Kick-off: left above-knee prosthetic leg

Prosthetic workshops want a complete above-knee leg that they can build up, align and adjust at the bench in one appointment. They send us a scan of the wearer's limb. We expect to make 1,000 legs a year.

What it must do:
- Carry a wearer of 150 kg (1,470 N), with the whole weight on heel or forefoot. It will be tested to ISO 10328.
- Carry 100 Nm of flexing torque at the knee. Loaded while bent, the knee must give way slowly, at a rate the fitter sets, and still swing freely.
- Bend at least 135 degrees.
- Let the wearer lock the knee straight with either hand.
- Let the wearer turn the shin aside to change shoes or cross the legs, and hold 35 Nm when it is back in place.
- Allow at least 6 degrees of correction both at the foot and under the socket.

Limits:
- First fitting: knee centre 410 mm above the floor, within 5 mm, barefoot; foot 230 mm long, for a low-heeled shoe.
- Mass 3.1 kg. Width across the knee 70 mm at most, under trousers, with nothing that tears cloth.
- No charging. Use from -10 to +40 °C, in rain, showers and fresh water.

It must accept the modules that workshops already stock: 34 mm tube; four-sided pyramids, 16.5 mm across the top with 14 degrees of reverse taper on a dome of 25 mm radius, held by M8 set screws; M36 x 1.5 socket thread; M10 foot bolt.

Aim for a factory cost of 1,800 euros. We are a machine shop that also moulds rubber and plastic. We have no laminating room, and the only titanium we can get is commercially pure grade 2.

The designer's answer:

**Where the weight goes**

The worst load for the ankle is push-off. With 1,470 N on the ball of the foot, 110 mm ahead of the ankle, the moment there is at most 162 Nm. The ground force leans toward the hip, so roughly half of that, 80 Nm, reaches the knee and tries to overextend it. The opposite case is 100 Nm of flexion on a bent knee.

The pyramid's neck is 12 mm square at its root. If it took 162 Nm alone, it would see 162 Nm / 288 mm³ = 560 MPa. Grade 2 titanium yields well below that. The foot adapter, ankle receiver, knee pyramid, turntable base and rotor, and socket anchor are therefore 420 stainless, hardened to about 40 HRC for a yield near 1,000 MPa. This costs mass.

The tube can stay aluminium. With a 2.35 mm wall, and bored to 29.6 mm at its lower end for the receiver, it carries 162 Nm at 99 MPa. It is also the piece cut to the wearer's height. At 166 mm long it puts the knee axis 408.5 mm above the floor. The shank leans back 3 degrees barefoot, which a shoe heel about 7 mm higher than the ball brings upright.

**A brake that fits in 70 mm**

A friction band on a 60 mm drum would need 3.3 kN of grip for 100 Nm, and it grabs rather than yields. Oil yields at a rate that a valve can set. The usual form is a cylinder behind the knee. On a 25 mm crank its lever falls to 25 x cos 75° = 6.5 mm at both ends of a 150 degree swing, so 100 Nm there asks for 15 kN. A vane on the knee axis has the same lever everywhere, so I take the vane.

The chamber is 21.5 mm in radius and 18 mm wide, round a 10.5 mm hub. Its displacement is 18 x (21.5² - 10.5²) / 2 = 3,170 mm³ per radian, so 100 Nm makes 31.6 MPa. At the worst angle the oil pushes the shaft sideways with about 32 x 18 mm x 31.6 MPa = 18 kN, or 51 MPa on each 18 x 10 mm composite bush.

Two screwed covers close the chamber. The oil pushes on some 500 mm² of each, at least 16 kN. Where it creeps between cover and body it pushes harder, by my estimate with up to 29 kN, and oil slips past the vane wherever a cover bulges. I make them 9 mm thick in tempered stainless, which is nearly three times as stiff as aluminium. Counting out from the middle there are 9 mm of chamber, 9 of cover, 4 for the assist rods, 7 of yoke cheek and 1.8 of cap bulge. The knee is 61.6 mm wide.

All the oil ways are drilled or milled in the aluminium body round the chamber, so there are no hoses. Two screws, one reached from each side, set the swing resistance separately for bending and straightening. A sprung piston takes up the oil's expansion. Over 50 K, 11 ml of oil grows about 0.39 ml, and the piston's 8.5 mm stroke in an 8 mm bore gives 0.43 ml.

**Telling standing from swinging**

The brake must be hard under load and soft in swing, with no battery. I let the whole brake body rock in the shin frame. Its pin lies 30 mm ahead of and 34 mm below the knee axis. Weight on the knee axis turns the body back with up to 1,470 N x 30 mm = 44 Nm, squeezes a rubber sleeve and pushes a plunger across the oil line. Weight on the toes turns it forward and frees the knee for swing. Four degrees of rocking give 2.1 mm at the plunger, and then two steel posts take the load past the rubber. One ring, reached from the rear, sets the threshold: 2 mm of travel on a 120 N/mm sleeve at 30 mm is 7 Nm. A second ring sets the damping.

With 100 Nm of flexion the posts push up 30 mm behind the pin, so the pin holds 100 / 0.030 = 3.3 kN. An 8 mm hardened pin in two flanged bushes does this at about 250 MPa. In overextension the yoke meets a 29 x 9 mm pad 35 mm ahead of the axis, where 80 Nm makes about 11 MPa on its flat top.

A spring in the shin straightens the knee through two flat rods: 110 N on an effective lever of 17.1 mm gives 1.9 Nm. The lock is a pawl that drops into a notch in the brake body. Its line of push passes 27 mm from the axis, so 100 Nm is 3.7 kN. The notch's end carries that on 8 x 2.4 mm, 190 MPa in 7075 aluminium. A lever on each side serves either hand.

**Frame, foot and socket at 1,000 a year**

The frame fills a block of 50 x 78 x 178 mm. Milled from solid it would start as 1.9 kg of aluminium and end mostly as chips, so the cost aim decides for a die forging in 6061-T6, with only the working faces milled. The brake body and yoke carry too many exact bores to gain from dies, and are milled from 7075-T6. Pins, covers, valves and most connectors are turned; the anchor, with its prongs, is an investment casting. Flat rods and levers are laser cut. A rubber jacket moulded on the frame and soft caps over the joint keep most of the metal off the trousers. The lock levers stay bare and are tumbled smooth.

Cost and the missing laminating room also rule out a carbon foot. A maple keel, deepening from the toes to the ankle, is foamed into a moulded shell with a foam heel wedge and a rubber toe belt. A key on the adapter lies in the keel's mortise, so the foot can't turn on its M10 bolt.

The socket is PETG, drawn over a model of the limb from sheet thick enough to leave a 6 mm wall. Its floor is clamped between the steel anchor and a plate by six M4 screws, and the glue only seals. A screw-in air valve lets the wearer pull a donning sock through the hole and hold the socket on by suction.

Under the socket a sprung tooth locks the turntable. At 35 Nm it carries 1,650 N on 3.0 x 3.2 mm, 172 MPa. A 3.8 mm push on the button clears it.

**Putting it together**

The valves, vane and covers go into the brake body first, and it is filled under vacuum. Then the yoke drops over it, the axle is pressed through and the rods are hung. This head goes down into the frame and is pinned. The adjusters slide in from behind, and the spring and its plug come up from below. The knee is then clamped on the tube, and the turntable and socket go on top. At the bench the fitter reaches the swing screws behind two small caps in the yoke's cheeks and the stance rings behind a rear cap. Bushes, standard screws, O-rings, balls, shims and circlips are bought.

**Against the brief**

- 150 kg and ISO 10328: missed at the frame's clamp, else to be tested. My sums use 1,470 N, but the standard's static tests push much harder, so the loaded parts must first be recalculated at its forces. The frame's clamp worries me most. I estimate a stress range of 215 MPa per step at the holes that end its relief cut, which is high for 6061 over millions of steps. Its handbook limit from zero is about 150 MPa, so the wall round these holes must be thickened until the range is well below that, which adds mass. The PETG socket is weaker than a laminate. A socket on its anchor must pass the same test before anyone wears one; if it cracks, the sheet must be thicker.
- 100 Nm at the knee: to be tested. The locked parts I have worked stay below yield. On the oil alone I expect the knee to sink about 6 degrees a second under 60 Nm and 60 under 100 Nm, from oil passing the covers. No valve sets that leak, so the covers must be stiffened until the fitter's setting governs at 100 Nm too.
- Settable yielding and free swing: missed at 100 Nm through that leak, else to be tested.
- Bend: met, 150 degrees.
- Lock from either hand: met.
- Turning aside: met. Holding 35 Nm: to be tested. The tooth stays at 172 MPa. The tube clamp would hold about 96 Nm if it pressed evenly all round, but its jaws are free only at the rear, so its grip must be worked out with the redrawn clamp. The grip on the socket thread, the pyramid screws and the press fit in the tube are unproved.
- Correction: met, 7 degrees toward each pyramid face and at least 6 in any direction.
- Knee height and foot: met, 408.5 mm and 230 mm.
- Width: met, 61.6 mm. Not tearing cloth: to be tested, above all at the bare lock levers.
- Mass: missed. I estimate 3.45 kg against 3.1 kg, mainly from the steel connectors and covers. I ask the buyer: may it weigh that, plus the thicker frame, the stiffer covers and any thicker socket, since grade 2 titanium can't replace the steel?
- Stocked modules: met by the sizes.
- One appointment at the bench: not shown. A workshop must time a whole fitting.
- No charging: met.
- Temperature: missed at the hot end, else to be tested. The piston covers the 50 K of the range with about 5 K to spare, and braking heats the oil further. It needs 0.39 / 50 = 0.0078 ml more for each further kelvin measured in braking, which takes room in the brake body.
- Fresh water: to be tested. Sea water would need 17-4PH for the 420 parts, over-aged 7075 and A4 screws.
- Cost: not costed. That must be done against the 1,800 euros before release. The forged frame, wooden keel and formed socket serve it.

**Next**

None of this is in the model below yet. All five hold up its release, and so do the sums, costing and tests still open above.

1. Recalculate and redraw the frame's clamp.
2. Load-test the socket.
3. Measure the oil's heat and resize its piston.
4. Get the buyer's answer on mass.
5. Stiffen the chamber covers.

design.py (build123d, millimetres) builds the pieces and their assembly, and ends with product, the parts list, where each made piece names the folder of its shop programs. Its other words: bodies: what moves as one, the first standing still; joins: how the copies of a body hold; joints: a tree, each at 0 in the pose drawn; after: joints that move first; holds_by: the pair that keeps a setting, or hand, or load; flexible: thin and springy; stops: copies that meet at the end of a range; loops: pins that close a linkage; followers: pushed along until they touch; springs: their two ends; order: each copy with the way it comes from, and how far; show: about six seconds of the product at work; stands: false if it is held, hung or bolted down; bends: pressed aside as the other moves; carries: the load of its use; yearly: how many are made in a year; spec: the ratings, loads, sizes and flows of such a product; tolerances: datums, sizes and fits that matter, by piece. Part 1 of 3:

FILE: design.py
"""Left above-knee prosthesis: suction socket, turntable, rotary hydraulic knee, tube and solid-ankle foot."""

import functools
import math
from collections import namedtuple

from build123d import *


# A hole from `at` along a direction. kind: drill, flat (square floor), ream or tap; depth is that of the full size; left: a left-hand thread.
Bore = namedtuple("Bore", "at along d depth kind pitch left", defaults=("drill", 0, False))
UP, DOWN, BACK, FORWARD, LATERAL, MEDIAL = (0, 0, 1), (0, 0, -1), (0, 1, 0), (0, -1, 0), (1, 0, 0), (-1, 0, 0)
SIDES = (1, -1)
DRILL_POINT = 0.3  # height of a 118 degree point, in diameters
REAM_STOCK, REAM_RUN_OUT, TAP_RUN_OUT = 0.2, 0.6, 2  # the last in pitches


def polar(r, angle, about=(0, 0)):
    return about[0] + r * math.cos(math.radians(angle)), about[1] + r * math.sin(math.radians(angle))


def both_ends(half):
    """A turned outline that is alike above and below z = 0."""
    return [(r, -z) for r, z in reversed(half)] + half


# ---- Stance. x is lateral, -y is forward.
ANKLE_Z = 79  # top of the foot
SHANK = 330  # from there to the knee axis
LEAN = 3  # the foot is built for a shoe's heel, so barefoot the leg leans back
TOE_IN = 5  # of the foot against the knee
KNEE_RANGE, ROCKER_RANGE, ALIGN_RANGE = 150, 4, 7

# ---- The trade's standard four-screw pyramid connector of modular limbs; z = 0 at the dome's crown
DOME_R, DOME_BASE_R = 25, 19
DOME_H = DOME_R - math.sqrt(DOME_R**2 - DOME_BASE_R**2)
PYRAMID_AF, PYRAMID_R, PYRAMID_TAPER = 16.5, 9.75, 14
PYRAMID_ROOT, PYRAMID_LAND, PYRAMID_TOP = -0.5, 8.5, 10
ALIGN_Z = 5  # where the screws bear
ALIGN_R = PYRAMID_AF / 2 - (PYRAMID_LAND - ALIGN_Z) * math.tan(math.radians(PYRAMID_TAPER))
ALIGN_PLACES = [Rot(0, 0, a) * Pos(ALIGN_R, 0, ALIGN_Z) * Rot(0, 90 + PYRAMID_TAPER, 0) for a in (0, 90, 180, 270)]
ALIGN_HOLES = [Bore(tuple((p * Pos(0, 0, 18)).position), tuple(-p.z_axis.direction), 8, 15, "tap", 1.25) for p in ALIGN_PLACES]
ALIGN_SHORT, ALIGN_LONG, ALIGN_TURNS = 16, 20, 4  # at full tilt a screw advances 3.7 and still fills the receiver's thread
RECEIVER_R, RECEIVER_SEAT_R, RECEIVER_ROOF = 13.75, 15, 11.5


def on_dome(r):
    return r, math.sqrt(DOME_R**2 - r**2) - DOME_R


RECEIVER_RIM = on_dome(RECEIVER_SEAT_R)[1]
# Turned outlines are (radius, z); a third number is the radius of the arc that arrives there.
DOME = [(DOME_BASE_R, -DOME_H), (*on_dome(PYRAMID_R), -DOME_R), (PYRAMID_R, PYRAMID_TOP - 1), (PYRAMID_R - 1, PYRAMID_TOP), (0, PYRAMID_TOP)]
RECEIVER_SEAT = [(8, RECEIVER_ROOF), (RECEIVER_R, 9.2), on_dome(RECEIVER_R), (RECEIVER_SEAT_R, RECEIVER_RIM, DOME_R)]

# ---- Foot; origin on the floor under the ankle
# Round the foot from the toes by the lateral side: x, y on the widest line, x, y on the top's edge, drawing-in of the sole
FOOT_STATIONS = [(-22, -149, -5, -45, 7), (3, -137, 5, -44, 7), (25, -124, 14, -39, 7), (39, -107, 20, -33, 6), (42, -82, 25, -24, 6), (37, -48, 29, -12, 6),
                 (31, -10, 31, 3, 6), (30, 24, 28, 21, 7), (24, 49, 17, 40, 9), (1, 61, -1, 50, 9), (-23, 51, -20, 40, 8), (-34, 24, -31, 20, 8),
                 (-38, -10, -35, 3, 15), (-42, -48, -34, -13, 17), (-48, -86, -30, -26, 9), (-50, -118, -23, -36, 6), (-43, -142, -15, -42, 7)]
# From the top down: share of the way to the widest line in front and at the heel, height in front and at the heel, fall to the lateral side
FOOT_RINGS = [(-0.03, -0.08, 88, 88, 0), (0.01, 0.02, 79, 76, 0), (0.09, 0.16, 69, 66, 0.02), (0.23, 0.34, 58, 57, 0.05), (0.42, 0.55, 46, 48, 0.08),
              (0.63, 0.75, 36, 40, 0.1), (0.82, 0.9, 27, 32, 0.1), (0.95, 0.98, 19, 25, 0.06), (1, 1, 12, 18, 0)]
SOLE_RINGS = [(0.3, 0.5), (1.3, 0)]  # share of the drawing-in, share of the widest line's height
ARCH_Y, ARCH_R, ARCH_H = -25, 260, 4
# Toes: root (x, y), tip (x, y), width, height of the top at the root and at the nail
TOES = [((-29, -108), (-36, -169), 24, 34, 27), ((-12, -108), (-17.5, -167), 15, 33, 21), ((-1, -102), (-4.5, -161), 14.5, 32.5, 20),
        ((10, -96), (8, -153), 14.5, 31, 19), ((27, -92), (20, -142), 16, 24, 19)]
TOE_LIFT, NAIL_SLOPE = 4, 24
KEEL_W, KEEL_BOSS, KEEL_BOSS_H = 46, (43, 76), 16  # the keel's z = 0 is the top of the foot
KEEL_SOLE, KEEL_SEAT = -70, -46.5
KEEL_HEEL = [(16, KEEL_SEAT), (42, -36)]
KEEL_SIDE = [(-38, 0), (-38, -KEEL_BOSS_H, 8), (-62, -37, 30), (-98, -58, 5), (-98, KEEL_SOLE), (-66, KEEL_SOLE, 20), (-18, KEEL_SEAT, 8), *KEEL_HEEL, (38, 0)]  # a deep wedge
KEEL_GRAIN = 20  # falls toward the toes with the forefoot, which the rated load bends with 11 MPa
KEEL_PLAN = [(15, -100, 8), (KEEL_W / 2 + 1, -10, 200), (20, 43, 18)]
BELT_W, BELT_Y, BELT_T = 40, (-132, -72), 3
WEDGE_W, WEDGE_Y, WEDGE_FLOOR, WEDGE_CORNER = 44, (19, 49), -67, 14
FOOT_BOLT_L, KEEL_WASHER_T, FOOT_WASHER_T = 55, 2.5, 2  # standard M10 foot bolt; the wide washer keeps it from crushing the wood
KEEL_HOLE = Bore((0, 0, 0), DOWN, 10.5, 1 - KEEL_SEAT)
SOLE_PLUG_D, SOLE_PLUG_Z = 32.5, (-75, -62)
ADAPTER_T, ADAPTER_BEVEL, ADAPTER_HALF = 5, 0.8, [(12.5, -32.5, 4), (20.5, -10, 10), (20.5, 10, 10), (12.5, 32.5, 4)]
KEY_L, KEY_W, KEY_H, MORTISE_DEEP = 44, 16, 6, 6.5  # the adapter's key lies in a mortise of the keel, so the foot cannot turn on its bolt
ANKLE_CROWN = ADAPTER_T + DOME_H
ADAPTER_TAP = Bore((0, 0, -ANKLE_CROWN - KEY_H), UP, 10, 12.3, "tap", 1.5)  # blind, so that the pyramid's neck is solid

# ---- Tube adapter: standard 34 mm modular tube
TUBE_D, TUBE_WALL, TUBE_SEAT_Z = 34, 2.35, -135  # the seat is measured from the knee axis
RECEIVER_SHOULDER, SPIGOT_D, SPIGOT_SEAT_D, SPIGOT_L, SPIGOT_BORE_R = 15, 29.65, 29.6, 40, 13  # pressed into the tube, with retaining compound
SPIGOT_TOP = RECEIVER_SHOULDER + SPIGOT_L
TUBE_L = SHANK + TUBE_SEAT_Z - ANKLE_CROWN - RECEIVER_SHOULDER
TUBE = [(TUBE_D / 2 - TUBE_WALL, SPIGOT_L + 2), (SPIGOT_SEAT_D / 2, SPIGOT_L + 1), (SPIGOT_SEAT_D / 2, 0.6), (15.2, 0), (16.6, 0), (TUBE_D / 2, 0.4), (TUBE_D / 2, TUBE_L - 0.4), (16.6, TUBE_L),
        (TUBE_D / 2 - TUBE_WALL, TUBE_L)]
ANKLE_RECEIVER = [*RECEIVER_SEAT, (17, RECEIVER_RIM), (19.3, -1.5), (19.3, 9), (19.8, 10), (19.8, 13.5), (18.3, RECEIVER_SHOULDER), (SPIGOT_D / 2, RECEIVER_SHOULDER),
                  (SPIGOT_D / 2, SPIGOT_TOP - 2), (14.4, SPIGOT_TOP), (SPIGOT_BORE_R, SPIGOT_TOP), (SPIGOT_BORE_R, RECEIVER_SHOULDER + 3), (RECEIVER_SEAT[0][0], RECEIVER_ROOF + 1)]

# ---- Knee frame and jacket; origin in the middle of the knee axis
FRAME_END = -172
# z, front, rear, half width, fullness (2 is an ellipse), narrowing toward the front
SHIN_ROWS = [(-172, -21, 28, 22, 2.4, 0), (-167, -24.5, 31, 24.5, 2.7, 0.03), (-150, -30, 31, 25.5, 3.3, 0.1), (-135, -36, 32, 26, 3.8, 0.12), (-122, -40, 23, 25, 4.2, 0.1),
             (-110, -44, 22, 25, 4.5, 0.08), (-83, -45.5, 22.8, 25, 5.5, 0.09), (-45, -49, 25, 25, 6, 0.08), (-10, -49, 25, 25, 6, 0.08), (10, -48, 25, 24.5, 6, 0.08), (22, -46, 25, 23.5, 6, 0.08)]
FRAME_ROWS = [(-172, -21, 29.5, 20.5, 2.4, 0), (-160, -22, 29.5, 23.3, 2.6, 0.12), (-150, -24, 29.5, 24, 2.8, 0.18), (-135, -29, 29, 24, 2.8, 0.15), (-122, -34, 20.5, 22.5, 3.2, 0.08),
              (-110, -39, 20, 22.5, 3.6, 0.08), (-100, -41.5, 20, 23.4, 4.2, 0.08), (-83, -44, 21, 23.5, 5.2, 0.09), (-45, -47.5, 23.5, 23.5, 6, 0.08), (-10, -47.5, 23.5, 23.5, 6, 0.08),
              (10, -46.5, 23.5, 23, 6, 0.08), (22, -44.5, 23.5, 22, 6, 0.08)]  # under the jacket, with thick sides where the clamp's relief cut ends
FRAME_FOOT, FORGING_DRAFT, JACKET_DRAFT = -168, 3, 2
SHIN_LEVELS = [FRAME_END + 5.5 * k for k in range(36)]
LEDGE_Z = -66
JACKET_TOP = [(-55, 18.5), (-43, 18.5, 1), (-39.5, 8), (-32, -5, 20), (-27, -33.8, 30), (12, -33.8, 8), (16, -46, 10), (13, -58, 8), (18, LEDGE_Z, 4), (40, LEDGE_Z), (40, 40), (-55, 40)]
FRAME_TOP = [(-55, 10), (-42, 10), (-33.5, -5.5, 20), (-28.5, -35.2, 31), (11, -35.2, 6), (14.5, -46, 9), (11.5, -58, 9), (16, LEDGE_Z, 6), (40, LEDGE_Z), (40, 40), (-55, 40)]
# Lands on each side of the frame that stand through the jacket and carry the frame in its mould, (y, z)
LONG_LAND = [(-45, 5, 1), (-45, -50, 200), (-41, -92, 40), (-24, -113, 25), (12, -121, 1), (8, -112.5, 4), (-20, -106, 18), (-34, -88, 35), (-37.5, -50, 200), (-38.5, -6, 8)]
NAME_LAND = [(-3.5, -36.5, 5), (-19, -102, 4), (-4.5, -104.5, 4), (11, -36.5, 6)]
PIVOT_LAND = [(-36.5, -13), (-34.3, -29), (-30, -36.5), (-6, -48), (-5, -44.5), (-28, -33.5), (-31.8, -27), (-34.5, -12.5)]
PIVOT, PIVOT_LAND_R, LAND_ROOT, LAND_TOP = (-30, -34), 4.8, 9, 26.5
FRONT_LAND, FRONT_LAND_Y = [(0, 7.5, 30), (15, 5.5, 5), (12.5, -9.5, 12), (0, -16.5, 9), (-12.5, -9.5, 12), (-15, 5.5, 5)], -42  # the shield on the front, (x, z)
REAR_LAND_R, REAR_LAND_Z, REAR_LAND_Y = 9, -86, 18
ROCKER_PIN_D, ROCKER_PIN_L, ROCKER_PIN_SEAT, ROCKER_PIN_END = 7.97, 47, 7.93, 23.2  # pressed in from the medial side, to a floor at that x
ROCKER_PIN = both_ends([(ROCKER_PIN_D / 2, ROCKER_PIN_L / 2 - 1), (3.6, ROCKER_PIN_L / 2), (0, ROCKER_PIN_L / 2)])
NOSE_ROOM, ROD_ROOM, FRONT_WALL_Y, NOSE_ROOM_Z, POCKET_R = 17.1, 21.5, -42, -50, 8
WELL_HALF = [(NOSE_ROOM, -40, POCKET_R), (NOSE_ROOM, -20), (ROD_ROOM, -14, POCKET_R), (ROD_ROOM, 45)]
FRONT_POCKET, FRONT_POCKET_Z = [(NOSE_ROOM, -39, POCKET_R), (NOSE_ROOM, -17.5, POCKET_R)], -82  # lightening
ROD_SLOT_W, ROD_SWING_W, ROD_SLOT_Z, SPRING_ROOF_Z = 18, 23, -104, -72  # the rods go deepest with the knee bent and the rocker loaded
PLUG_THREAD, PLUG_PITCH = 32, 1.5
SLIT_W, RELIEF_Z, RELIEF_Y, CLAMP_SCREW, CLAMP_SEAT_X = 2, -149, 10, (22.5, -160), 7  # the clamp's screw is tightened to 6 Nm
RELIEF_HOLES = {s: Bore((s * 26, RELIEF_Y, RELIEF_Z), (-s, 0, 0), 8, 18, "flat") for s in SIDES}  # the relief cut ends in them, so that no crack starts there; under the jacket
PLATE_SCREW_Y, STOP_Z = 12, 1
BUMPER_L, BUMPER_W, BUMPER_H, BUMPER_SEAT = 29, 9, 3, 2
PIVOT_HOLE = Bore((-26, *PIVOT), LATERAL, ROCKER_PIN_SEAT, 26 + ROCKER_PIN_END - REAM_RUN_OUT, "flat")
PIVOT_PILOT = PIVOT_HOLE._replace(d=7.8, depth=26 + ROCKER_PIN_END)
PIVOT_DRIFT_HOLE = Bore((26, *PIVOT), MEDIAL, 3, 4, "flat")  # to drive the pin out
TUBE_BORE = Bore((0, 0, FRAME_END), UP, TUBE_D + 0.05, TUBE_SEAT_Z - FRAME_END, "flat")
JACKET_MOUTH = Bore((0, 0, FRAME_END), UP, TUBE_D + 2, FRAME_FOOT - FRAME_END, "flat")
CLAMP_HEAD_HOLE = Bore((26, *CLAMP_SCREW), MEDIAL, 9, 26 - CLAMP_SEAT_X, "flat")
CLAMP_HOLES = [CLAMP_HEAD_HOLE, Bore((CLAMP_SEAT_X, *CLAMP_SCREW), MEDIAL, 5.5, CLAMP_SEAT_X, "flat"), Bore((0, *CLAMP_SCREW), MEDIAL, 5, 10.5, "tap", 0.8)]
SPRING_WELL = Bore((0, 0, FRAME_END), UP, PLUG_THREAD - PLUG_PITCH, SPRING_ROOF_Z - FRAME_END, "flat")
PLATE_SCREW_HOLES = [Bore((0, s * PLATE_SCREW_Y, LEDGE_Z), DOWN, 3.4, 7) for s in SIDES]
LIGHTENING = [Bore((s * 8.6, -27.5, FRONT_POCKET_Z), DOWN, 16, 26) for s in SIDES]
STOP_SEAT = Plane((0, FRONT_WALL_Y - BUMPER_SEAT, STOP_Z), x_dir=LATERAL, z_dir=BACK)
PLUG_TAP = Bore((0, 0, TUBE_SEAT_Z), UP, PLUG_THREAD, 14, "tap", PLUG_PITCH)

# ---- Rocker
DRUM_R, DRUM_HALF, NOSE_HALF, SWING_BOSS_R = 30, 21.5, 16, 4.2
NOSE_Y, NOSE_TOP, SHELF_Z = -41, 18, -36
LIP_Y, ROOF_Z = 5.5, 32  # the yoke's rear lip, which meets the shelf at full flexion
SHELF_Y = LIP_Y * math.cos(math.radians(KNEE_RANGE)) + ROOF_Z * math.sin(math.radians(KNEE_RANGE))
ROCKER_SIDE = [(0, NOSE_TOP), (NOSE_Y, NOSE_TOP, 1), (NOSE_Y, -26, 8), (-38, -43, 8), (-23, -43, 8), (-14, SHELF_Z, 8), (SHELF_Y, SHELF_Z, 1), (SHELF_Y, 0)]
DRUM_GROOVES, GROOVE_R, GROOVE_SPAN, GROOVE_CUTTER_R = [(-17, -9), (-5, 5), (9, 17)], 28.8, (-52, 118), 10  # x from, to; angles from +y
ROD_GAP_Y = (-16.5, 19)
STOP_PAD_X, STOP_PAD = 9.5, [polar(reach, ROCKER_RANGE, (-8, SHELF_Z)) for reach in (0, 21)]  # lies flat on the posts at the end of the rocker's range
CHAMBER_R, CHAMBER_HALF, CHAMBER_FLOOR, CHAMBER_CORNER, HUB_R, JOURNAL_D = 21.5, 9, -4, 4.1, 10.5, 17.97
OIL_GAP, RADIAL_GAP = 0.03, 0.06  # beside the vane; over its tip and under the hub, where it is twice the play of bush and cover
COVER_T, COVER_PILOT_R, COVER_THREAD, COVER_PITCH = 9, 22.25, 46, 1  # steel, since oil passes from chamber to chamber under a cover that bulges
COVER_SEAT = [(0, CHAMBER_HALF), (COVER_PILOT_R, CHAMBER_HALF), (COVER_PILOT_R, 12), (22.6, 12.8), (23.1, 12.8), (23.1, 14.1), (COVER_THREAD / 2, 14.1), (COVER_THREAD / 2, DRUM_HALF),
              (0, DRUM_HALF)]  # the cone leads the O-ring in
KNEE_BUSH_L, KNEE_BUSH_Z, COVER_BOSS_R, COVER_BOSS_TOP = 10, 2.9, 13, DRUM_HALF - CHAMBER_HALF
# An O-ring behind its chamfer wedges each PTFE hub seal onto the journal and against the hub's end, so oil passes neither outward nor round the hub.
HUB_SEAL_R, HUB_SEAL_L, HUB_SEAL_CHAMFER, HUB_RING_Z = 11.42, 2.2, 1.45, 1.77
HUB_SEAL = [(JOURNAL_D / 2, 0), (HUB_SEAL_R, 0), (HUB_SEAL_R, HUB_SEAL_L - HUB_SEAL_CHAMFER), (HUB_SEAL_R - HUB_SEAL_CHAMFER, HUB_SEAL_L), (JOURNAL_D / 2, HUB_SEAL_L)]
COVER_R = COVER_PILOT_R - 0.015
CHAMBER_COVER = [(HUB_SEAL_R, 0), (22, 0), (COVER_R, 0.25), (COVER_R, 0.8), (21, 0.8), (21, 2.7), (COVER_R, 2.7), (COVER_R, 4.1), (COVER_THREAD / 2, 4.9), (COVER_THREAD / 2, 8.5), (22.5, COVER_T),
                 (COVER_BOSS_R, COVER_T), (COVER_BOSS_R, COVER_BOSS_TOP), (10.3, COVER_BOSS_TOP), (10, COVER_BOSS_TOP - 0.5), (10, KNEE_BUSH_Z), (9.05, KNEE_BUSH_Z), (9.05, HUB_SEAL_L), (HUB_SEAL_R, HUB_SEAL_L)]
COVER_SEAL_Z = 1.75
ABUTMENT_ANGLE, ABUTMENT_GROOVE, ABUTMENT_CORD, ABUTMENT_CORD_L = -130, (4, 2.5), 3, 18.4  # a cord in the hub's bed parts the two chambers: squeezed 15%
COVER_PIN_HOLES = [Bore((s * 16, 0, COVER_T), DOWN, 3, 2.5) for s in SIDES]
VANE_T, VANE_ROOT, VANE_ANGLE, VANE_SHAFT_HALF = 8, 4.1, 165, 21.95  # the angle from +y, with the knee straight
VANE_SEAL_T, VANE_SEAL_DEEP, VANE_SEAL_FROM, VANE_SEAL_Y = 2.5, 2, 11.2, -1.25  # the groove lies off the vane's middle, so the seal never crosses the outlet
VANE_SEAL_SECTION = (2, 2.35)  # width and free height: squeezed 14%
VANE_TIP, VANE_FLANK = CHAMBER_R - RADIAL_GAP, CHAMBER_HALF - OIL_GAP
VANE_BLANK = both_ends([(VANE_TIP, VANE_FLANK), (JOURNAL_D / 2, VANE_FLANK), (JOURNAL_D / 2, VANE_SHAFT_HALF - 1), (8.6, VANE_SHAFT_HALF), (0, VANE_SHAFT_HALF)])
# The axle's involute spline is pressed through both cheeks and the vane shaft, so the reversing torque finds no play; 100 Nm are 65 MPa in the cheeks.
SPLINE_MODULE, SPLINE_TEETH, SPLINE_ANGLE, SPLINE_GRIP = 0.5, 28, 20, 0.02
AXLE_TEETH, HUB_TEETH = (6.375, 7.5), (6.6, 7.6)  # inner and outer radius
AXLE_HALF, CLIP_X = 29.4, 27
AXLE = both_ends([(AXLE_TEETH[1], CLIP_X - 0.4), (7.1, CLIP_X), (5.75, CLIP_X), (5.75, CLIP_X + 1.1), (6, CLIP_X + 1.1), (6, AXLE_HALF - 0.2), (5.8, AXLE_HALF), (3, AXLE_HALF)])  # DIN 471 groove for 12 mm
# Oil circuit. Flexion: rear chamber, lateral groove, gate past the stance plunger, medial groove, medial cross way, swing valves, riser, outlet, front chamber.
# Extension runs the other way, with the bypass valve open round the plunger. Over the last 10 degrees the vane closes the outlet, and the pocket ahead of it empties through the bleed;
# the refill valve feeds that pocket again. The charge is 11 ml of 50 cSt damper oil; 100 Nm at the knee are 320 bar.
SWING, GATE, BYPASS, REFILL, CROSS_END, ACCUMULATOR = (-22.5, -15), (0, -17.5), (10, -13), (-15, -8.5), (-9, -15), (-34.7, -6.5)
WAY_X, WAY_D, RISER_Y, OUTLET_Z, OIL_GROOVE_W, OIL_GROOVE_DEEP = 5.5, 2, -27.5, 4.4, 3.2, 1.5
OIL_GROOVES = {1: [[(15, -3), BYPASS, GATE], [CROSS_END, REFILL]], -1: [[BYPASS, GATE, CROSS_END], [REFILL, (-15, -3)]]}
BLEED, BLEED_DEEP = OIL_GROOVES[-1][1:], 0.15  # on the lateral face, past the refill valve
CHECK_VALVES, CHECK_BORE, CHECK_DEEP, CHECK_BALL = [(1, BYPASS), (-1, REFILL)], 3.6, 10, 3
CHECK_BALL_X = CHAMBER_HALF - CHECK_DEEP - DRILL_POINT * CHECK_BORE + CHECK_BALL / 2 / math.sin(math.radians(59))
SEAT_X, CAGE_D, SWING_BALL, SWING_SPRING_X, ACCUMULATOR_END, PLUG_L = 1.8, 3.1, 2.5, 11.8, 6.2, 3
# The flow carries the swing ball toward the seat downstream, until that side's pin meets its screw; so each screw sets the gap for one direction only.
SWING_TRAVEL, SWING_OUT, SWING_IN, SWING_PITCH = 0.9, 0.2, 0.75, 0.5  # as drawn the gap is 0.15: about 3 Nm at 300 degrees a second; a dowel in the screw's waist ends its travel both ways
SEAT_SLOT = (1.2, 0.2)  # passes oil round the seated ball, so the valve never shuts: 8 Nm at the most
SWING_DOWEL_X, SWING_DOWEL_D, SWING_DOWEL_SEAT, SWING_DOWEL_L = 14, 2, 2.03, 20  # the dowel reaches into the oil, so retaining compound fills and seals its seat
BUMPER_PLACE = Pos(0, -35, NOSE_TOP - BUMPER_SEAT)
FEED = (WAY_X + 1.5, -34)  # (x, y) of the bore from the accumulator that cuts the outlet's side
OIL_PLUGS = [Bore((WAY_X, NOSE_Y, OUTLET_Z), BACK, 4, 4.1, "tap", 0.7), *[Bore((s * WAY_X, NOSE_Y, SWING[1]), BACK, 4, 4.1, "tap", 0.7) for s in SIDES],
             Bore((*FEED, NOSE_TOP - BUMPER_SEAT), DOWN, 4, 4.1, "tap", 0.7)]
FILLER = Bore((WAY_X, RISER_Y, NOSE_TOP), DOWN, 3, 4, "tap", 0.5)
ROCKER_HOLES = {
    "pivot": [Bore((NOSE_HALF, *PIVOT), MEDIAL, 10, 2 * NOSE_HALF + 1, "ream")],
    "gate": [Bore((s * CHAMBER_HALF, *GATE), (-s, 0, 0), WAY_D, CHAMBER_HALF) for s in SIDES],
    "oil way": [*[Bore((s * CHAMBER_HALF, *CROSS_END), (-s, 0, 0), WAY_D, 4.5) for s in SIDES], *[Bore((-s * CHAMBER_HALF, *p), (s, 0, 0), WAY_D, CHAMBER_HALF) for s, p in CHECK_VALVES]],
    "check valve": [Bore((s * CHAMBER_HALF, *p), (-s, 0, 0), CHECK_BORE, CHECK_DEEP) for s, p in CHECK_VALVES],
    "swing valve": [Bore((s * DRUM_HALF, *SWING), (-s, 0, 0), *sizes) for sizes in ((5.5, 8, "ream"), (5, 13.4, "tap", SWING_PITCH, True), (4.5, 16.9), (4, 18.89, "ream"), (CAGE_D, DRUM_HALF)) for s in SIDES],
    "swing dowel": [Bore((s * SWING_DOWEL_X, NOSE_Y, SWING[1] - 2.55), BACK, SWING_DOWEL_SEAT, SWING_DOWEL_L, "ream") for s in SIDES],
    "accumulator": [Bore((-NOSE_HALF, *ACCUMULATOR), LATERAL, 10, 4.5, "tap", 0.75), Bore((-NOSE_HALF, *ACCUMULATOR), LATERAL, 8, NOSE_HALF + ACCUMULATOR_END, "ream")],
    "oil plug": [*OIL_PLUGS, FILLER],
    "feed valve": [Bore(OIL_PLUGS[3].at, DOWN, 2.5, 20, "ream")],
    "outlet": [Bore(OIL_PLUGS[0].at, BACK, WAY_D, 22)],
    "cross way": [Bore(p.at, BACK, 2.5, CROSS_END[0] - NOSE_Y - 0.5) for p in OIL_PLUGS[1:3]],
    "riser": [Bore(FILLER.at, DOWN, 2.5, NOSE_TOP - SWING[1] - 0.5)],
    "stance plunger": [Bore((0, 0, SHELF_Z), UP, 9, 10, "flat"), Bore((0, 0, SHELF_Z), UP, 10, 4.5, "tap", 0.75), Bore((0, 0, SHELF_Z), UP, 4, 20.5, "ream")],
}
ROCKER_BORES = [hole for holes in ROCKER_HOLES.values() for hole in holes]
PLUNGER_LEAD_D, PLUNGER_LEAD_Z = 4.763, SHELF_Z + 9.7  # a ball-ended mouth leads the plunger's O-ring in
SWING_LEAD = [(0, DRUM_HALF), (3.1, DRUM_HALF), (2.7, DRUM_HALF - 0.7), (0, DRUM_HALF - 0.7)]  # and a 60 degree one each swing screw's
SWING_SEAT = [(1, SEAT_X), (CAGE_D / 2, SEAT_X), (1.875, 2), (1.875, 2.65), (2.015, 2.9), (2.015, 4.25), (1, 4.25)]  # pressed against the end of the ball's cage
SWING_COLLAR_X = 7
SWING_PIN = [(0, SWING_BALL / 2), (0.6, SWING_BALL / 2), (0.6, 5.8), (1, 6.2), (2.12, 6.2), (2.12, SWING_COLLAR_X), (1.2, SWING_COLLAR_X), (1.2, SWING_SPRING_X - SWING_TRAVEL),
             (0, SWING_SPRING_X - SWING_TRAVEL)]
SWING_WAIST = (SWING_DOWEL_X - SWING_DOWEL_D / 2 - SWING_OUT, SWING_DOWEL_X + SWING_DOWEL_D / 2 + SWING_IN)
SWING_SEAL_X, SWING_NOSE_X, SWING_HEAD_X, DRIVER_SLOT = 17.4, 9.6, 21, (0.8, 1.2)


def ring_groove(z):
    """For a 3.5 x 1.2 O-ring in a 5.5 bore."""
    return [(2.735, z - 0.8), (1.75, z - 0.8), (1.75, z + 0.8), (2.735, z + 0.8)]


SWING_SCREW = [(0, SWING_SPRING_X), (1.6, SWING_SPRING_X), (1.6, SWING_NOSE_X), (2.2, SWING_NOSE_X), (2.5, SWING_NOSE_X + 0.3), (2.5, SWING_WAIST[0]), (1.5, SWING_WAIST[0]), (1.5, SWING_WAIST[1]),
               (2.735, SWING_WAIST[1]), *ring_groove(SWING_SEAL_X), (2.735, SWING_HEAD_X), (0, SWING_HEAD_X)]
# Working pressure holds the feed spool down, and only the oil's slow expansion creeps past its land to the accumulator; when the circuit is short of oil, it lifts.
SPOOL_LIFT = 1.8
SPOOL_TOP = NOSE_TOP - BUMPER_SEAT - PLUG_L - SPOOL_LIFT
FEED_SPOOL = [(0, 2.2), (1.24, 2.2), (1.24, 3.8), (0.9, 3.8), (0.9, 9), (1.2, 9), (1.2, 10.24), (1.55, 10.45), (1.55, SPOOL_TOP), (0, SPOOL_TOP)]
PISTON_X, PISTON_SEAL_Z, PISTON_STEM = -2.4, 1.55, 5.7  # the stroke takes up 55 K of the oil's expansion
PISTON = [(0, -PISTON_STEM), (2.7, -PISTON_STEM), (2.7, 0), (3.7, 0), (3.98, 0.3), (3.98, 0.9), (3.15, 0.9), (3.15, 2.2), (3.98, 2.2), (3.98, 4.7), (3.7, 5), (0, 5)]
GLAND_T, GLAND_SLOT, PLUNGER_SEAL_Z = 3, (1.6, 1), 12.15
# The plunger's nose is ground to a taper, along which the gap in front of the gate falls from 0.05 to 0.01: over the damping ring's turn the knee yields at 20 to 160 degrees a second under 60 Nm.
PLUNGER_NOSE = [(1.99, 17), (1.95, 18.3)]
PLUNGER = [(0, 0), (1.7, 0), (1.98, 0.3), (1.98, GLAND_T), (3.75, GLAND_T), (3.75, 4), (1.99, 4), (1.99, 11.5), (1.2, 11.5), (1.2, 12.8), (1.99, 12.8), *PLUNGER_NOSE, (0, PLUNGER_NOSE[1][1])]
GLAND = [(2.1, 0), (4.7, 0), (5, 0.3), (5, 2.7), (4.6, GLAND_T), (2.1, GLAND_T)]  # a second one backs and vents the accumulator

# ---- Stance adjusters; z = 0 on the plate
PLATE_T = 6
PLATE_HALF = [(16.5, -20, 4), (16.5, 9, 3.2), (20.5, 9, 0.5), (20.5, 19, 6), (8, 21, 30)]
# The lower ring turns in the plate and the upper one on a fixed bridge, so neither moves the other.
RING_R, DAMPING_PITCH, DAMPING_RING_T, BRIDGE_T, NUT_T, NUT_TRAVEL = 9.5, 0.75, 4, 2.5, 5.5, 2
BRIDGE_Z = DAMPING_PITCH + DAMPING_RING_T
DAMPING_RING_Z, NUT_Z, FRICTION_RING_Z, STUD_TOP = BRIDGE_Z - DAMPING_RING_T / 2, BRIDGE_Z + BRIDGE_T, 8.5, 12
POST_X, BRIDGE_HALF = 13, [(4, -8.5, 6), (16.3, -2.8, 2.5), (16.3, 2.8, 2.5), (4, 8.5, 6)]
BRIDGE = [(RING_R + 0.3, 0), (17, 0), (17, NUT_Z), (4.3, NUT_Z), (4.3, NUT_Z + 1.6), (5, NUT_Z + 1.6), (5, STUD_TOP - 0.5), (4.5, STUD_TOP), (2.75, STUD_TOP), (2.75, BRIDGE_Z + 0.8), (3.1, BRIDGE_Z),
          (RING_R + 0.3, BRIDGE_Z)]
BRIDGE_HOLES = [Bore((s * POST_X, 0, NUT_Z), DOWN, 3.1, NUT_Z + 1) for s in SIDES]
SLEEVE_SEAT, SLEEVE_R, SLEEVE_PRELOAD = NUT_T - 0.8, 7.5, 0.5
SHELF_H = SHELF_Z - LEDGE_Z - PLATE_T
SLEEVE_H = SHELF_H - NUT_Z - SLEEVE_SEAT + SLEEVE_PRELOAD
DAMPING_SCREW = [(0, -PLATE_T), (3.5, -PLATE_T), (4, -5.5), (4, -0.75), (3.4, -0.75), (3.4, DAMPING_PITCH), (9, DAMPING_PITCH), (RING_R, DAMPING_PITCH + 0.5), (RING_R, BRIDGE_Z - 0.5), (9, BRIDGE_Z),
                 (2.735, BRIDGE_Z), *ring_groove(FRICTION_RING_Z), (2.735, 11), (2, STUD_TOP), (2, 20), (1.5, 21), (1.5, SHELF_H - 0.3), (1.2, SHELF_H), (0, SHELF_H)]
THRESHOLD_NUT = [(5, 0), (9, 0), (RING_R, 0.5), (RING_R, NUT_T - 0.3), (9.2, NUT_T), (SLEEVE_R, NUT_T), (SLEEVE_R, SLEEVE_SEAT), (5, SLEEVE_SEAT)]
SLEEVE = [(5.1, 0), (SLEEVE_R + 0.1, 0), (SLEEVE_R - 0.1, SLEEVE_H), (2.4, SLEEVE_H), (2.2, 1.5)]  # 75 Shore A, 120 N/mm, drawn with its preload: the brake comes in at 9 to 17 Nm on the rocker
REAR_CAP_H, REAR_CAP_WALL, REAR_CAP_HALF, NAIL_GAP = 20, 1.6, 16, 0.8
REAR_CAP_PEGS = [Bore((s * 13, 15.5, 0), DOWN, 3, 3) for s in SIDES]
STOP_POST_HOLES = [Bore((s * POST_X, 0, 0), DOWN, 3, PLATE_T + 1, "ream") for s in SIDES]
STOP_POST_H = (Vector(STOP_PAD[0]) - Vector(PIVOT)).rotate(Axis.Z, -ROCKER_RANGE).Y + PIVOT[1] - LEDGE_Z - PLATE_T
POST_COLLAR_Z = NUT_Z + NUT_T + NUT_TRAVEL
# Two posts carry the stance load past the sleeve and hold the bridge down; their collars stop the upper ring.
STOP_POST = [(0, -5.5), (1.3, -5.5), (1.515, -4.9), (1.515, NUT_Z), (3, NUT_Z), (3, POST_COLLAR_Z), (4.4, POST_COLLAR_Z), (4.4, POST_COLLAR_Z + 1.2), (3, POST_COLLAR_Z + 1.2), (3, STOP_POST_H),
             (0, STOP_POST_H)]
PLATE_HOLES = [Bore((0, 0, 0), DOWN, 8, PLATE_T + 2, "tap", DAMPING_PITCH), *[Bore((0, s * PLATE_SCREW_Y, 0), DOWN, 3, PLATE_T + 1, "tap", 0.5) for s in SIDES], *REAR_CAP_PEGS, *STOP_POST_HOLES]
PEG_GRIP, SERVICE_GRIP = 0.35, 0.15  # on the diameter of elastomer pegs and plugs that stay, and of those that the fitter pulls


def ring_holes(z):
    return [Bore((*polar(RING_R, a), z), (*polar(-1, a), 0), 2.2, 2.5) for a in range(30, 360, 60)]


# ---- Extension assist
CRANK = polar(17.5, 5)  # the spring's 110 N straighten the knee with 1.9 Nm
CROSS_PIN_Z, ROD_X, ROD_T, ROD_W, ROD_EYE_R, CRANK_PIN_D, CROSS_END_D = -76, 18.5, 1.9, 5, 4, 4, 3.5
ROD_BUSH_BORE, ROD_BUSH_D, ROD_BUSH_L = 3, 4.5, 3  # standard wrapped bush: housing H7, journal ground
CRANK_JOURNAL_D, CRANK_SHOULDER_X = ROD_BUSH_BORE - 0.02, ROD_X + ROD_BUSH_L + 0.3
CRANK_PIN = [(0, ROD_X - 0.3), (1.2, ROD_X - 0.3), (CRANK_JOURNAL_D / 2, ROD_X), (CRANK_JOURNAL_D / 2, CRANK_SHOULDER_X), (1.8, CRANK_SHOULDER_X), (CRANK_PIN_D / 2, CRANK_SHOULDER_X + 0.3),
             (CRANK_PIN_D / 2, CLIP_X), (3, CLIP_X), (3, CLIP_X + 0.8), (0, CLIP_X + 0.8)]  # pressed in up to its head
ROD_L = math.hypot(CRANK[0], CRANK[1] - CROSS_PIN_Z)
ROD_HOLES = [Bore((0, 0, ROD_T), DOWN, CROSS_END_D, 3, "ream"), Bore((ROD_L, 0, ROD_T), DOWN, ROD_BUSH_D, 3, "ream")]
CROSS_PIN = both_ends([(2.975, ROD_X), (1.765, ROD_X), (1.765, ROD_X + ROD_T - 0.3), (1.6, ROD_X + ROD_T), (0, ROD_X + ROD_T)])
CARRIER_SEAT, CARRIER_SKIRT, CARRIER_TRAVEL = -6, -50, 23.5
PLUG_RIM, PLUG_FLOOR, PLUG_END, PLUG_R = -105.5, -168, -172, 10
CARRIER = [(0, CARRIER_SEAT), (6.75, CARRIER_SEAT), (6.75, CARRIER_SKIRT), (7.9, CARRIER_SKIRT), (8.4, CARRIER_SKIRT + 1), (8.4, 5), (7.9, 5.5), (0, 5.5)]
CARRIER_HOLE = Bore((8.5, 0, 0), MEDIAL, 6, 18, "ream")
SPRING_PLUG = [(0, PLUG_END), (PLUG_R - 1, PLUG_END), (PLUG_R, PLUG_END + 1), (PLUG_R, -134), (15, -134), (PLUG_THREAD / 2, -133), (PLUG_THREAD / 2, -125), (15, -124), (PLUG_R, -124),
               (PLUG_R, PLUG_RIM), (9, PLUG_RIM), (8.5, PLUG_RIM - 1), (8.5, PLUG_FLOOR), (0, PLUG_FLOOR)]
PLUG_PIN_HOLES = [Bore((s * 3, 0, PLUG_END), UP, 2.5, 6) for s in SIDES]  # for the two-pin tool; they also vent and drain

# ---- Yoke, caps and lock
CHEEK_R, CHEEK_IN, YOKE_HALF, CHEEK_OUT, CHEEK_EDGE = 31, 22, 25.5, 29, 2
YOKE_TOP, PYRAMID_Y, CHIN_Y, CHIN_Z, FORK_CORNER = 43.5, -14, -31, 19, 5
GUARD_FACE = [(-41.5, CHIN_Z), (-37, YOKE_TOP)]
YOKE_SIDE = [(-27, -13), (-38, 9, 20), GUARD_FACE[0], (*GUARD_FACE[1], 5), (7, YOKE_TOP, 2), (7, 33, 5), (12, 27)]
SHOULDER, SHOULDER_BLEND = [(41, YOKE_HALF), (60, 12.5)], 2  # cone about the knee axis: radius, x
CROWN = [(DOME_BASE_R + 0.5, YOKE_TOP), (45, YOKE_TOP - 9)]  # cone about the pyramid: radius, z
PYRAMID_THREAD, PYRAMID_PITCH, PYRAMID_STEM = 30, 1, 5.7
PYRAMID_TAP = Bore((0, PYRAMID_Y, YOKE_TOP), DOWN, PYRAMID_THREAD, YOKE_TOP - ROOF_Z + 2, "tap", PYRAMID_PITCH)
# A peel shim is thinned until the tightened pyramid stands square to the knee axis; two dowels, half in the yoke and half in its stem, key it there.
PYRAMID_SHIM, PYRAMID_KEY_D, PYRAMID_KEY_L = 0.3, 4, 6
PYRAMID_NOTCHES = [polar(PYRAMID_THREAD / 2, a) for a in (-45, -135, 45, 135)]
PYRAMID_KEY_HOLES = [Bore((x, PYRAMID_Y + y, YOKE_TOP), DOWN, PYRAMID_KEY_D, YOKE_TOP - ROOF_Z + 1, "ream") for x, y in PYRAMID_NOTCHES[:2]]
KNEE_CROWN = YOKE_TOP + PYRAMID_SHIM + DOME_H
KNEE_PYRAMID = [(0, -DOME_H - 2), (11.5, -DOME_H - 2), (11.5, -DOME_H - PYRAMID_STEM), (14.4, -DOME_H - PYRAMID_STEM), (PYRAMID_THREAD / 2, -DOME_H - 5.1), (PYRAMID_THREAD / 2, -DOME_H - 1.6),
                (14.3, -DOME_H - 1.6), (14.3, -DOME_H), *DOME]
CAP_R, CAP_GAP, CAP_NOTCH_R, CAP_PEG_R, CAP_PEG_D, CAP_PEG_L, CAP_PEG_ANGLES = 25.5, 0.15, 7.5, 20, 3, 3, (60, 180, 300)
CAP_OUTSIDE = [(CAP_R, 0), (CAP_R - 0.1, 1.9), (15, 3.3, -110), (14, 3.1), (2, 3.8, -150), (0, 3.8)]
CAP_INSIDE = [(0, 2.5), (6.5, 2.5), (14, 1.9), (CAP_R - 1.6, 0.7), (CAP_R - 1.5, 0)]
SWING_R, SWING_ANGLE = math.hypot(*SWING), math.degrees(math.atan2(SWING[1], SWING[0]))
ACCESS_D, ACCESS_MOUTH, VALVE_CAP_T, VALVE_CAP_LIP = 10, 7.5, 4, 1.5  # the lip stands past the cheek, for a fingernail
GUARD = Plane((0, *GUARD_FACE[0]), x_dir=LATERAL, z_dir=(0, CHIN_Z - YOKE_TOP, GUARD_FACE[1][0] - GUARD_FACE[0][0]))
GUARD_HALF, GUARD_T, GUARD_PEGS = [(19, 0.5, 1.5), (16.5, 15.5, 6)], 3, [(s * 9, 7) for s in SIDES]
LOCK, LOCK_D, LOCK_FLATS, LOCK_RANGE, LEVER_X, LEVER_T = (-13, 33.5), 6, 4.8, 15, 25.7, 1.9
LEVER_HUB_R, LEVER_ARM = 4.7, [(0, 4.7), (9, 4.7, 10), (26, 1.5, 1.2), (26, -1.5, 1.2), (12, -1.5, 20), (0, -4)]
PAWL_L, PAWL_SLOPE, PAWL_HUB_R, PAWL_HALF, TONGUE_HALF, TONGUE_T = 16.5, -20, 4.5, 9.5, 4, 3
NOTCH_HALF, NOTCH_L, NOTCH_CORNER, TONGUE_ROOM, TONGUE_ROOF = 7, PAWL_L + 0.15, 2.4, TONGUE_HALF + 0.5, 34.2
DETENT_X, DETENT_Z, DETENT_Y, DETENT_BALL_Y, DETENT_L, RIDGE = 7.5, 35.5, -3.85, -3.31, 9, polar(9, 4)
PAWL_PIN = Bore((0, 0, -PAWL_HUB_R), UP, 2, 2 * PAWL_HUB_R + 1)
LOCK_SHAFT_HALF = LEVER_X + LEVER_T - 0.1
LOCK_SHAFT = both_ends([(2.98, LOCK_SHAFT_HALF - 0.3), (2.7, LOCK_SHAFT_HALF), (0, LOCK_SHAFT_HALF)])
LOCK_SHAFT_TAPS = [Bore((s * LOCK_SHAFT_HALF, 0, 0), (-s, 0, 0), 3, 7, "tap", 0.5) for s in SIDES]
GUARD_HOLES = [Bore(tuple(GUARD.from_local_coords(p)), tuple(-GUARD.z_dir), 4, 3.5) for p in GUARD_PEGS]
YOKE_HOLES = [
    Bore((YOKE_HALF, *LOCK), MEDIAL, LOCK_D, 2 * YOKE_HALF + 1, "ream"),
    *[Bore((s * CLIP_X, *CRANK), (-s, 0, 0), CRANK_PIN_D - 0.02, 6, "ream") for s in SIDES],
    *[Bore((s * CLIP_X, *polar(CAP_PEG_R, SWING_ANGLE + a)), (-s, 0, 0), CAP_PEG_D, 6) for s in SIDES for a in CAP_PEG_ANGLES],
]
DETENT_TAPS = [Bore((s * DETENT_X, LIP_Y, DETENT_Z), FORWARD, 4, 11, "tap", 0.7) for s in SIDES]

# ---- Turntable; z = 0 at the crown of the knee's dome
TABLE_R, TABLE_DECK, TABLE_LAND, POST_D, POST_ROOT, POST_TOP, BUTTON_Z = 23, 12.7, 14.8, 19.96, 0.8, 26, 10.2
RETAINER_SHIM = 0.5  # peeled to leave the rotor 0.05 of end float
RETAINER_Z = POST_TOP + RETAINER_SHIM
TABLE_CONE = [(18.5, RECEIVER_RIM), (TABLE_R, 4.5)]
TABLE_BASE = [(0, RECEIVER_ROOF), *RECEIVER_SEAT, *TABLE_CONE, (TABLE_R, TABLE_DECK), (15.2, TABLE_DECK), (15.2, TABLE_LAND), (POST_D / 2 + POST_ROOT, TABLE_LAND), (POST_D / 2, TABLE_LAND + POST_ROOT, POST_ROOT),
              (POST_D / 2, POST_TOP - 0.4), (9.7, POST_TOP), (0, POST_TOP)]
POST_TAP = Bore((0, 0, POST_TOP), DOWN, 8, 17.5, "tap", 1.25)
TOOTH_W, TOOTH_T, TOOTH_R, TOOTH_FLOOR, BUTTON_TRAVEL = 8, 3.5, 22.75, 7.6, 3.8  # the radius is that of the tooth's outer face; 35 Nm are 170 MPa on the rotor's notch
HOUSING_OUTSIDE = [(20.2, RECEIVER_RIM), (24.6, 4.2), (25.4, BUTTON_Z, -23), (24.2, 16, -15)]
HOUSING_INSIDE = [(TABLE_R + 0.22, 16), *[(r + 0.1, z) for r, z in TABLE_CONE[::-1]]]
HOUSING_NOSE = [(13, 42, 11, -0.8), (24, 30, 12, -0.6), (34, 20, 12, -0.3), (45, 12, 11, 0)]  # reach, width, height, drop
HOUSING_POCKET, HOUSING_POCKET_Z = [(-24.5, 5.7, 0.8), (-37, 5.7, 0.8), (-21.3, 13.2, 0.8)], 12  # cores the nose out from below
HOUSING_HOLES = [Bore(tuple((p * Pos(0, 0, 30)).position), tuple(-p.z_axis.direction), 8.2, 20, "flat") for p in ALIGN_PLACES]
BUTTON_SEAT, BUTTON_X = 26, 38
BOLT_TIP = TOOTH_R - TOOTH_T + 0.1
LOCK_BOLT = [(0, BOLT_TIP), (1.2, BOLT_TIP), (1.5, BOLT_TIP + 0.3), (1.5, TOOTH_R - 0.9), (1.15, TOOTH_R - 0.9), (1.15, TOOTH_R), (2.47, TOOTH_R),
             (2.47, 41), (2.15, 41), (2.15, 42.3), (2.47, 42.3), (2.47, 44.5), (2.2, 45), (0, 45)]  # the button sets into the groove
TOOTH_TAP = Bore((0, 0, TOOTH_R), DOWN, 3, TOOTH_T + 1, "tap", 0.5)
BUTTON = [(0, 45), (2.43, 45), (2.43, BUTTON_X), (4, BUTTON_X), (4, 49), (3.2, 49.8), (0, 49.8)]
ROTOR_SEAT, ROTOR_FLANGE, ROTOR_TOP, ANCHOR_THREAD, ANCHOR_PITCH = 16.3, 17.7, 30.5, 36, 1.5  # standard M36 x 1.5 anchor thread

ROTOR_BORE, SKIRT_R = 23, 19.7
ROTOR = [(ROTOR_BORE / 2, 17), (12.2, ROTOR_SEAT), (SKIRT_R, ROTOR_SEAT), (SKIRT_R, TABLE_DECK + 0.3), (22.7, TABLE_DECK + 0.3), (22.7, 17.3), (22.3, ROTOR_FLANGE), (17, ROTOR_FLANGE), (17, 20.2),
         (ANCHOR_THREAD / 2, 20.2), (ANCHOR_THREAD / 2, ROTOR_TOP - 1), (17, ROTOR_TOP), (15.5, ROTOR_TOP), (15.5, RETAINER_Z - 0.05), (ROTOR_BORE / 2, RETAINER_Z - 0.05)]
RETAINER_T = 5.2  # it and the bush's flange take the thigh's moment between them
RETAINER = [(4.2, 0), (15.25, 0), (15.25, RETAINER_T - 0.5), (14.75, RETAINER_T), (8.96, RETAINER_T), (4.2, RETAINER_T - 4.76)]

# ---- Socket; origin on the turntable's axis, at the socket's lower face
SOCKET_Z, SOCKET_WALL = 79.5, 6  # above the knee axis
# z, middle x and y from the limb's axis, half width, half depth
SOCKET_ROWS = [(-10, -0.5, 0, 21, 21), (0, -1, -1.5, 34, 34), (10, -2, -6, 43.5, 42.7), (23, -4.5, -10.5, 52, 50), (40, -7.5, -15.5, 59, 57), (62, -9.5, -17.5, 63, 61.5),
               (112, -9.5, -17.5, 66.5, 65), (163, -9.5, -17.5, 68.5, 67), (213, -9.5, -17.5, 70, 68.5), (362, -9.5, -17.5, 74, 73)]
SOCKET_LEAN = (0.068, 0.082, 1)  # the limb's axis: adducted and flexed
SOCKET_LEVELS = [-6, -3, 0, 3, 7, 11, 16, *range(22, 363, 10)]
# Round the brim from the lateral side toward the rear: angle, height, outward flare
BRIM = [(0, 340, 0), (14, 328, 0), (30, 307, 1), (60, 295, 6), (90, 289, 10), (135, 280, 12), (180, 276, 18), (210, 286, 24), (228, 301, 21), (245, 309, 14), (270, 313, 6), (298, 317, 2), (320, 326, 1), (342, 334, 0)]
FLARE_H = 36
BRIM_R = 2.5  # the edge that meets the skin
ANCHOR_FOOT = KNEE_CROWN + ROTOR_FLANGE - SOCKET_Z
ANCHOR_R, ANCHOR_FLANGE_R, ANCHOR_TOP, ANCHOR_GAP = 21.5, 29.2, SOCKET_WALL + 4.5, 0.4
LUG_HALF, LUG_Y, ANCHOR_SCREW, ANCHOR_SLIT = 8, -27, (-22.5, -4.8), 1.5
PRONG_W, PRONG_T, FLANGE_T = 15, 2.5, 4.5
PRONGS = {90: [(28.2, SOCKET_WALL), (31.3, 14), (34.1, 24)], 210: [(32.1, SOCKET_WALL), (40.8, 14), (49.7, 24)], 330: [(30.1, SOCKET_WALL), (38, 14), (44.3, 24)]}  # angle: underside as reach, z
# The socket's floor stands on a horseshoe plate, which six screws draw up to the anchor's flange; the glue only seals.
FLOOR_PLATE_R, FLOOR_PLATE_T, FLOOR_PLATE_Y = 29.7, 3.42, -18.5
FLOOR_SCREWS = [polar(25.7, a) for a in range(-30, 211, 48)]
FLOOR_TAPS = [Bore((*p, 0), DOWN, 4, FLOOR_PLATE_T + 1.5, "tap", 0.7) for p in FLOOR_SCREWS]
FLOOR_HOLES = [Bore((*p, 0), UP, 4.5, SOCKET_WALL + 1) for p in FLOOR_SCREWS]
FLANGE_HOLES = [Bore((*p, ANCHOR_TOP), DOWN, 4.5, FLANGE_T + 1) for p in FLOOR_SCREWS]
ANCHOR_HOLES = [Bore((ANCHOR_R, *ANCHOR_SCREW), MEDIAL, 7.4, ANCHOR_R - LUG_HALF + 2, "flat"), Bore((LUG_HALF, *ANCHOR_SCREW), MEDIAL, 4.5, LUG_HALF, "flat"), Bore((0, *ANCHOR_SCREW), MEDIAL, 4, 12, "tap", 0.7)]
CUP_AT, CUP_Z, CUP_T, CUP_FLOOR = (-4, -10), 31, 3, 19
CUP_UNDERSIDE = [(0, CUP_FLOOR), (5, CUP_FLOOR), (40, CUP_Z, -60), (0, CUP_Z)]
CUP_HOLLOW = [(0, CUP_FLOOR + CUP_T), (5, CUP_FLOOR + CUP_T), (39, CUP_Z + CUP_T, -57), (0, CUP_Z + CUP_T)]

# ---- Air valve; z = 0 under the seat's flange, +z out of the socket
VALVE_AT, VALVE_TURN, VALVE_DIP, VALVE_HOLE, VALVE_HOLE_L, VALVE_FLANGE_D, VALVE_SPOT_D = (-29, -66.3, 60), 247, 6, 27.4, 9, 30, 30.5
VALVE_PLACE = Pos(VALVE_AT) * Rot(0, 0, VALVE_TURN) * Rot(0, 90 + VALVE_DIP, 0)
VALVE_THREAD, VALVE_PITCH, VALVE_END, VALVE_TOP = 24, 1, -4.4, 7.8  # flush with the socket's inside; with the body out, the donning sock is drawn through the seat
VALVE_SEAT = [(VALVE_THREAD / 2, VALVE_END), (13.1, VALVE_END), (13.6, VALVE_END + 0.5), (13.6, 0), (VALVE_FLANGE_D / 2, 0), (VALVE_FLANGE_D / 2, 1.5), (14.5, 2), (12.6, 2), (12.3, 1.6), (12.3, 0), (VALVE_THREAD / 2, 0)]
POPPET_FACE, POPPET_SEAL_FLOOR, VALVE_WELL_FLOOR, VALVE_TRAVEL, VALVE_BUTTON_Z = -2.1, -0.8, 0.9, 1.2, 6.6
VALVE_BODY = [(1.55, POPPET_SEAL_FLOOR), (5.6, POPPET_SEAL_FLOOR), (5.6, POPPET_FACE), (8, POPPET_FACE), (8, VALVE_END), (11.4, VALVE_END), (VALVE_THREAD / 2, VALVE_END + 0.6), (VALVE_THREAD / 2, 0), (11, 0), (11, 2),
              (14.5, 2), (14.5, 3.4), (10.5, VALVE_TOP, -5), (6.8, VALVE_TOP), (6.8, VALVE_WELL_FLOOR), (1.55, VALVE_WELL_FLOOR)]
VALVE_GRIP_HALF, VALVE_GRIP_Z = 8.3, 3.2  # two flats leave a bar for finger and thumb
VALVE_AIR_HOLES = [Bore((*polar(3.2, a), VALVE_WELL_FLOOR), DOWN, 1.3, 2.5) for a in range(0, 360, 90)]
VALVE_VENTS = [Bore((0, s * VALVE_GRIP_HALF, 4.4), (0, -s, 0), 2, 2.5) for s in SIDES]  # open the well under the pressed button
POPPET = [(0, POPPET_FACE - 1), (6.2, POPPET_FACE - 1), (6.5, POPPET_FACE - 0.7), (6.5, POPPET_FACE), (1.5, POPPET_FACE), (1.5, 5.8), (1.25, 5.8), (1.25, 6.5), (1.5, 6.5), (1.5, 7.2), (1.2, 7.5),
          (0, 7.5)]  # its head stays in the body's recess, clear of the skin; the button sets into the groove
VALVE_BUTTON = [(0, 7.5), (1.45, 7.5), (1.45, VALVE_WELL_FLOOR + VALVE_TRAVEL), (2.4, VALVE_WELL_FLOOR + VALVE_TRAVEL), (2.4, VALVE_BUTTON_Z), (6.65, VALVE_BUTTON_Z), (6.65, 8.5), (5.5, 9.3), (0, 9.3)]

# ---- Coil springs
Spring = namedtuple("Spring", "wire outer coils free fitted")
ASSIST_SPRING = Spring(2, 13, 26, 113, CROSS_PIN_Z + CARRIER_SEAT - PLUG_FLOOR)
PLUNGER_SPRING = Spring(0.55, 7, 2.5, 10.5, 6)
SWING_SPRING = Spring(0.25, 3.1, 8, 7, SWING_SPRING_X - SWING_COLLAR_X)
CHECK_SPRING = Spring(0.25, 2.8, 9, 10, CHAMBER_HALF - CHECK_BALL_X - 0.96)
ACCUMULATOR_SPRING = Spring(0.6, 7.4, 5, 21, PISTON_X + NOSE_HALF - GLAND_T)
BUTTON_SPRING = Spring(0.6, 7.2, 6, 18, BUTTON_X - BUTTON_SEAT)
VALVE_SPRING = Spring(0.8, 10, 2, 10.2, VALVE_BUTTON_Z - VALVE_WELL_FLOOR)


# ======== Sketches and features used throughout

def outline(corners, plane=Plane.XY):
    """A polygon; a third number at a corner rounds it."""
    with BuildSketch(plane) as sketch:
        with BuildLine():
            Polyline([c[:2] for c in corners], close=True)
        make_face()
        for corner in corners:
            if len(corner) == 3:
                fillet(sketch.vertices().sort_by_distance((*corner[:2], 0))[0], corner[2])
    return sketch.sketch


def both_sides(half):
    return half + [(-c[0], *c[1:]) for c in reversed(half)]


def across(corners, x0, x1, mode=Mode.ADD):
    """An outline in (y, z), extruded from x0 to x1."""
    extrude(outline(corners, Plane.YZ.offset(x0)), x1 - x0, dir=LATERAL, mode=mode)


def half_section(profile, plane):
    with BuildSketch(Plane(plane.origin, plane.x_dir, -plane.y_dir)) as sketch:
        with BuildLine():
            for a, b in zip(profile, profile[1:] + profile[:1]):
                RadiusArc(a[:2], b[:2], b[2]) if len(b) == 3 else Line(a[:2], b)
        make_face()
    return sketch.sketch


def turn(profile, plane=Plane.XY, mode=Mode.ADD):
    """A turned outline, revolved about the plane's normal."""
    revolve(half_section(profile, plane), Axis(plane.origin, plane.z_dir), mode=mode)


def pilot(hole):
    """Diameter and depth of the drill that starts a hole."""
    if hole.kind == "tap":
        return hole.d - hole.pitch + 0.05 * (hole.pitch in (0.75, 1.25)), hole.depth + TAP_RUN_OUT * hole.pitch
    if hole.kind == "ream":
        return round(hole.d - REAM_STOCK, 1), hole.depth + REAM_RUN_OUT
    return hole.d, hole.depth


def drill(*holes):
    for hole in holes:
        d, depth = pilot(hole)
        steps = [(d / 2, hole.depth), (d / 2, depth)] if depth > hole.depth else []
        point = 0 if hole.kind == "flat" else DRILL_POINT * d
        turn([(0, 0), (hole.d / 2, 0), (hole.d / 2, hole.depth), *steps, (0, depth + point)], Plane(hole.at, z_dir=hole.along), Mode.SUBTRACT)


def turned(profile, *holes):
    with BuildPart() as piece:
        turn(profile)
        drill(*holes)
    return piece.part


def between(rows, t):
    """The row at t, on smooth curves through the rows that never overshoot them."""
    rates = [[(v - u) / (b[0] - a[0]) for u, v in zip(a, b)] for a, b in zip(rows, rows[1:])]
    slopes = [rates[0], *([2 * p * q / (p + q) if p * q > 0 else 0 for p, q in zip(a, b)] for a, b in zip(rates, rates[1:])), rates[-1]]
    k = sum(row[0] <= t for row in rows[1:-1])
    h = rows[k + 1][0] - rows[k][0]
    s = (t - rows[k][0]) / h
    return [(1 + 2 * s) * (1 - s)**2 * a + s * (1 - s)**2 * h * p + s * s * (3 - 2 * s) * b + s * s * (s - 1) * h * q for a, b, p, q in zip(rows[k], rows[k + 1], slopes[k], slopes[k + 1])][1:]


def hoop(points):
    return Wire([Edge.make_spline([Vector(p) for p in points], periodic=True, parameters=list(range(len(points) + 1)))])
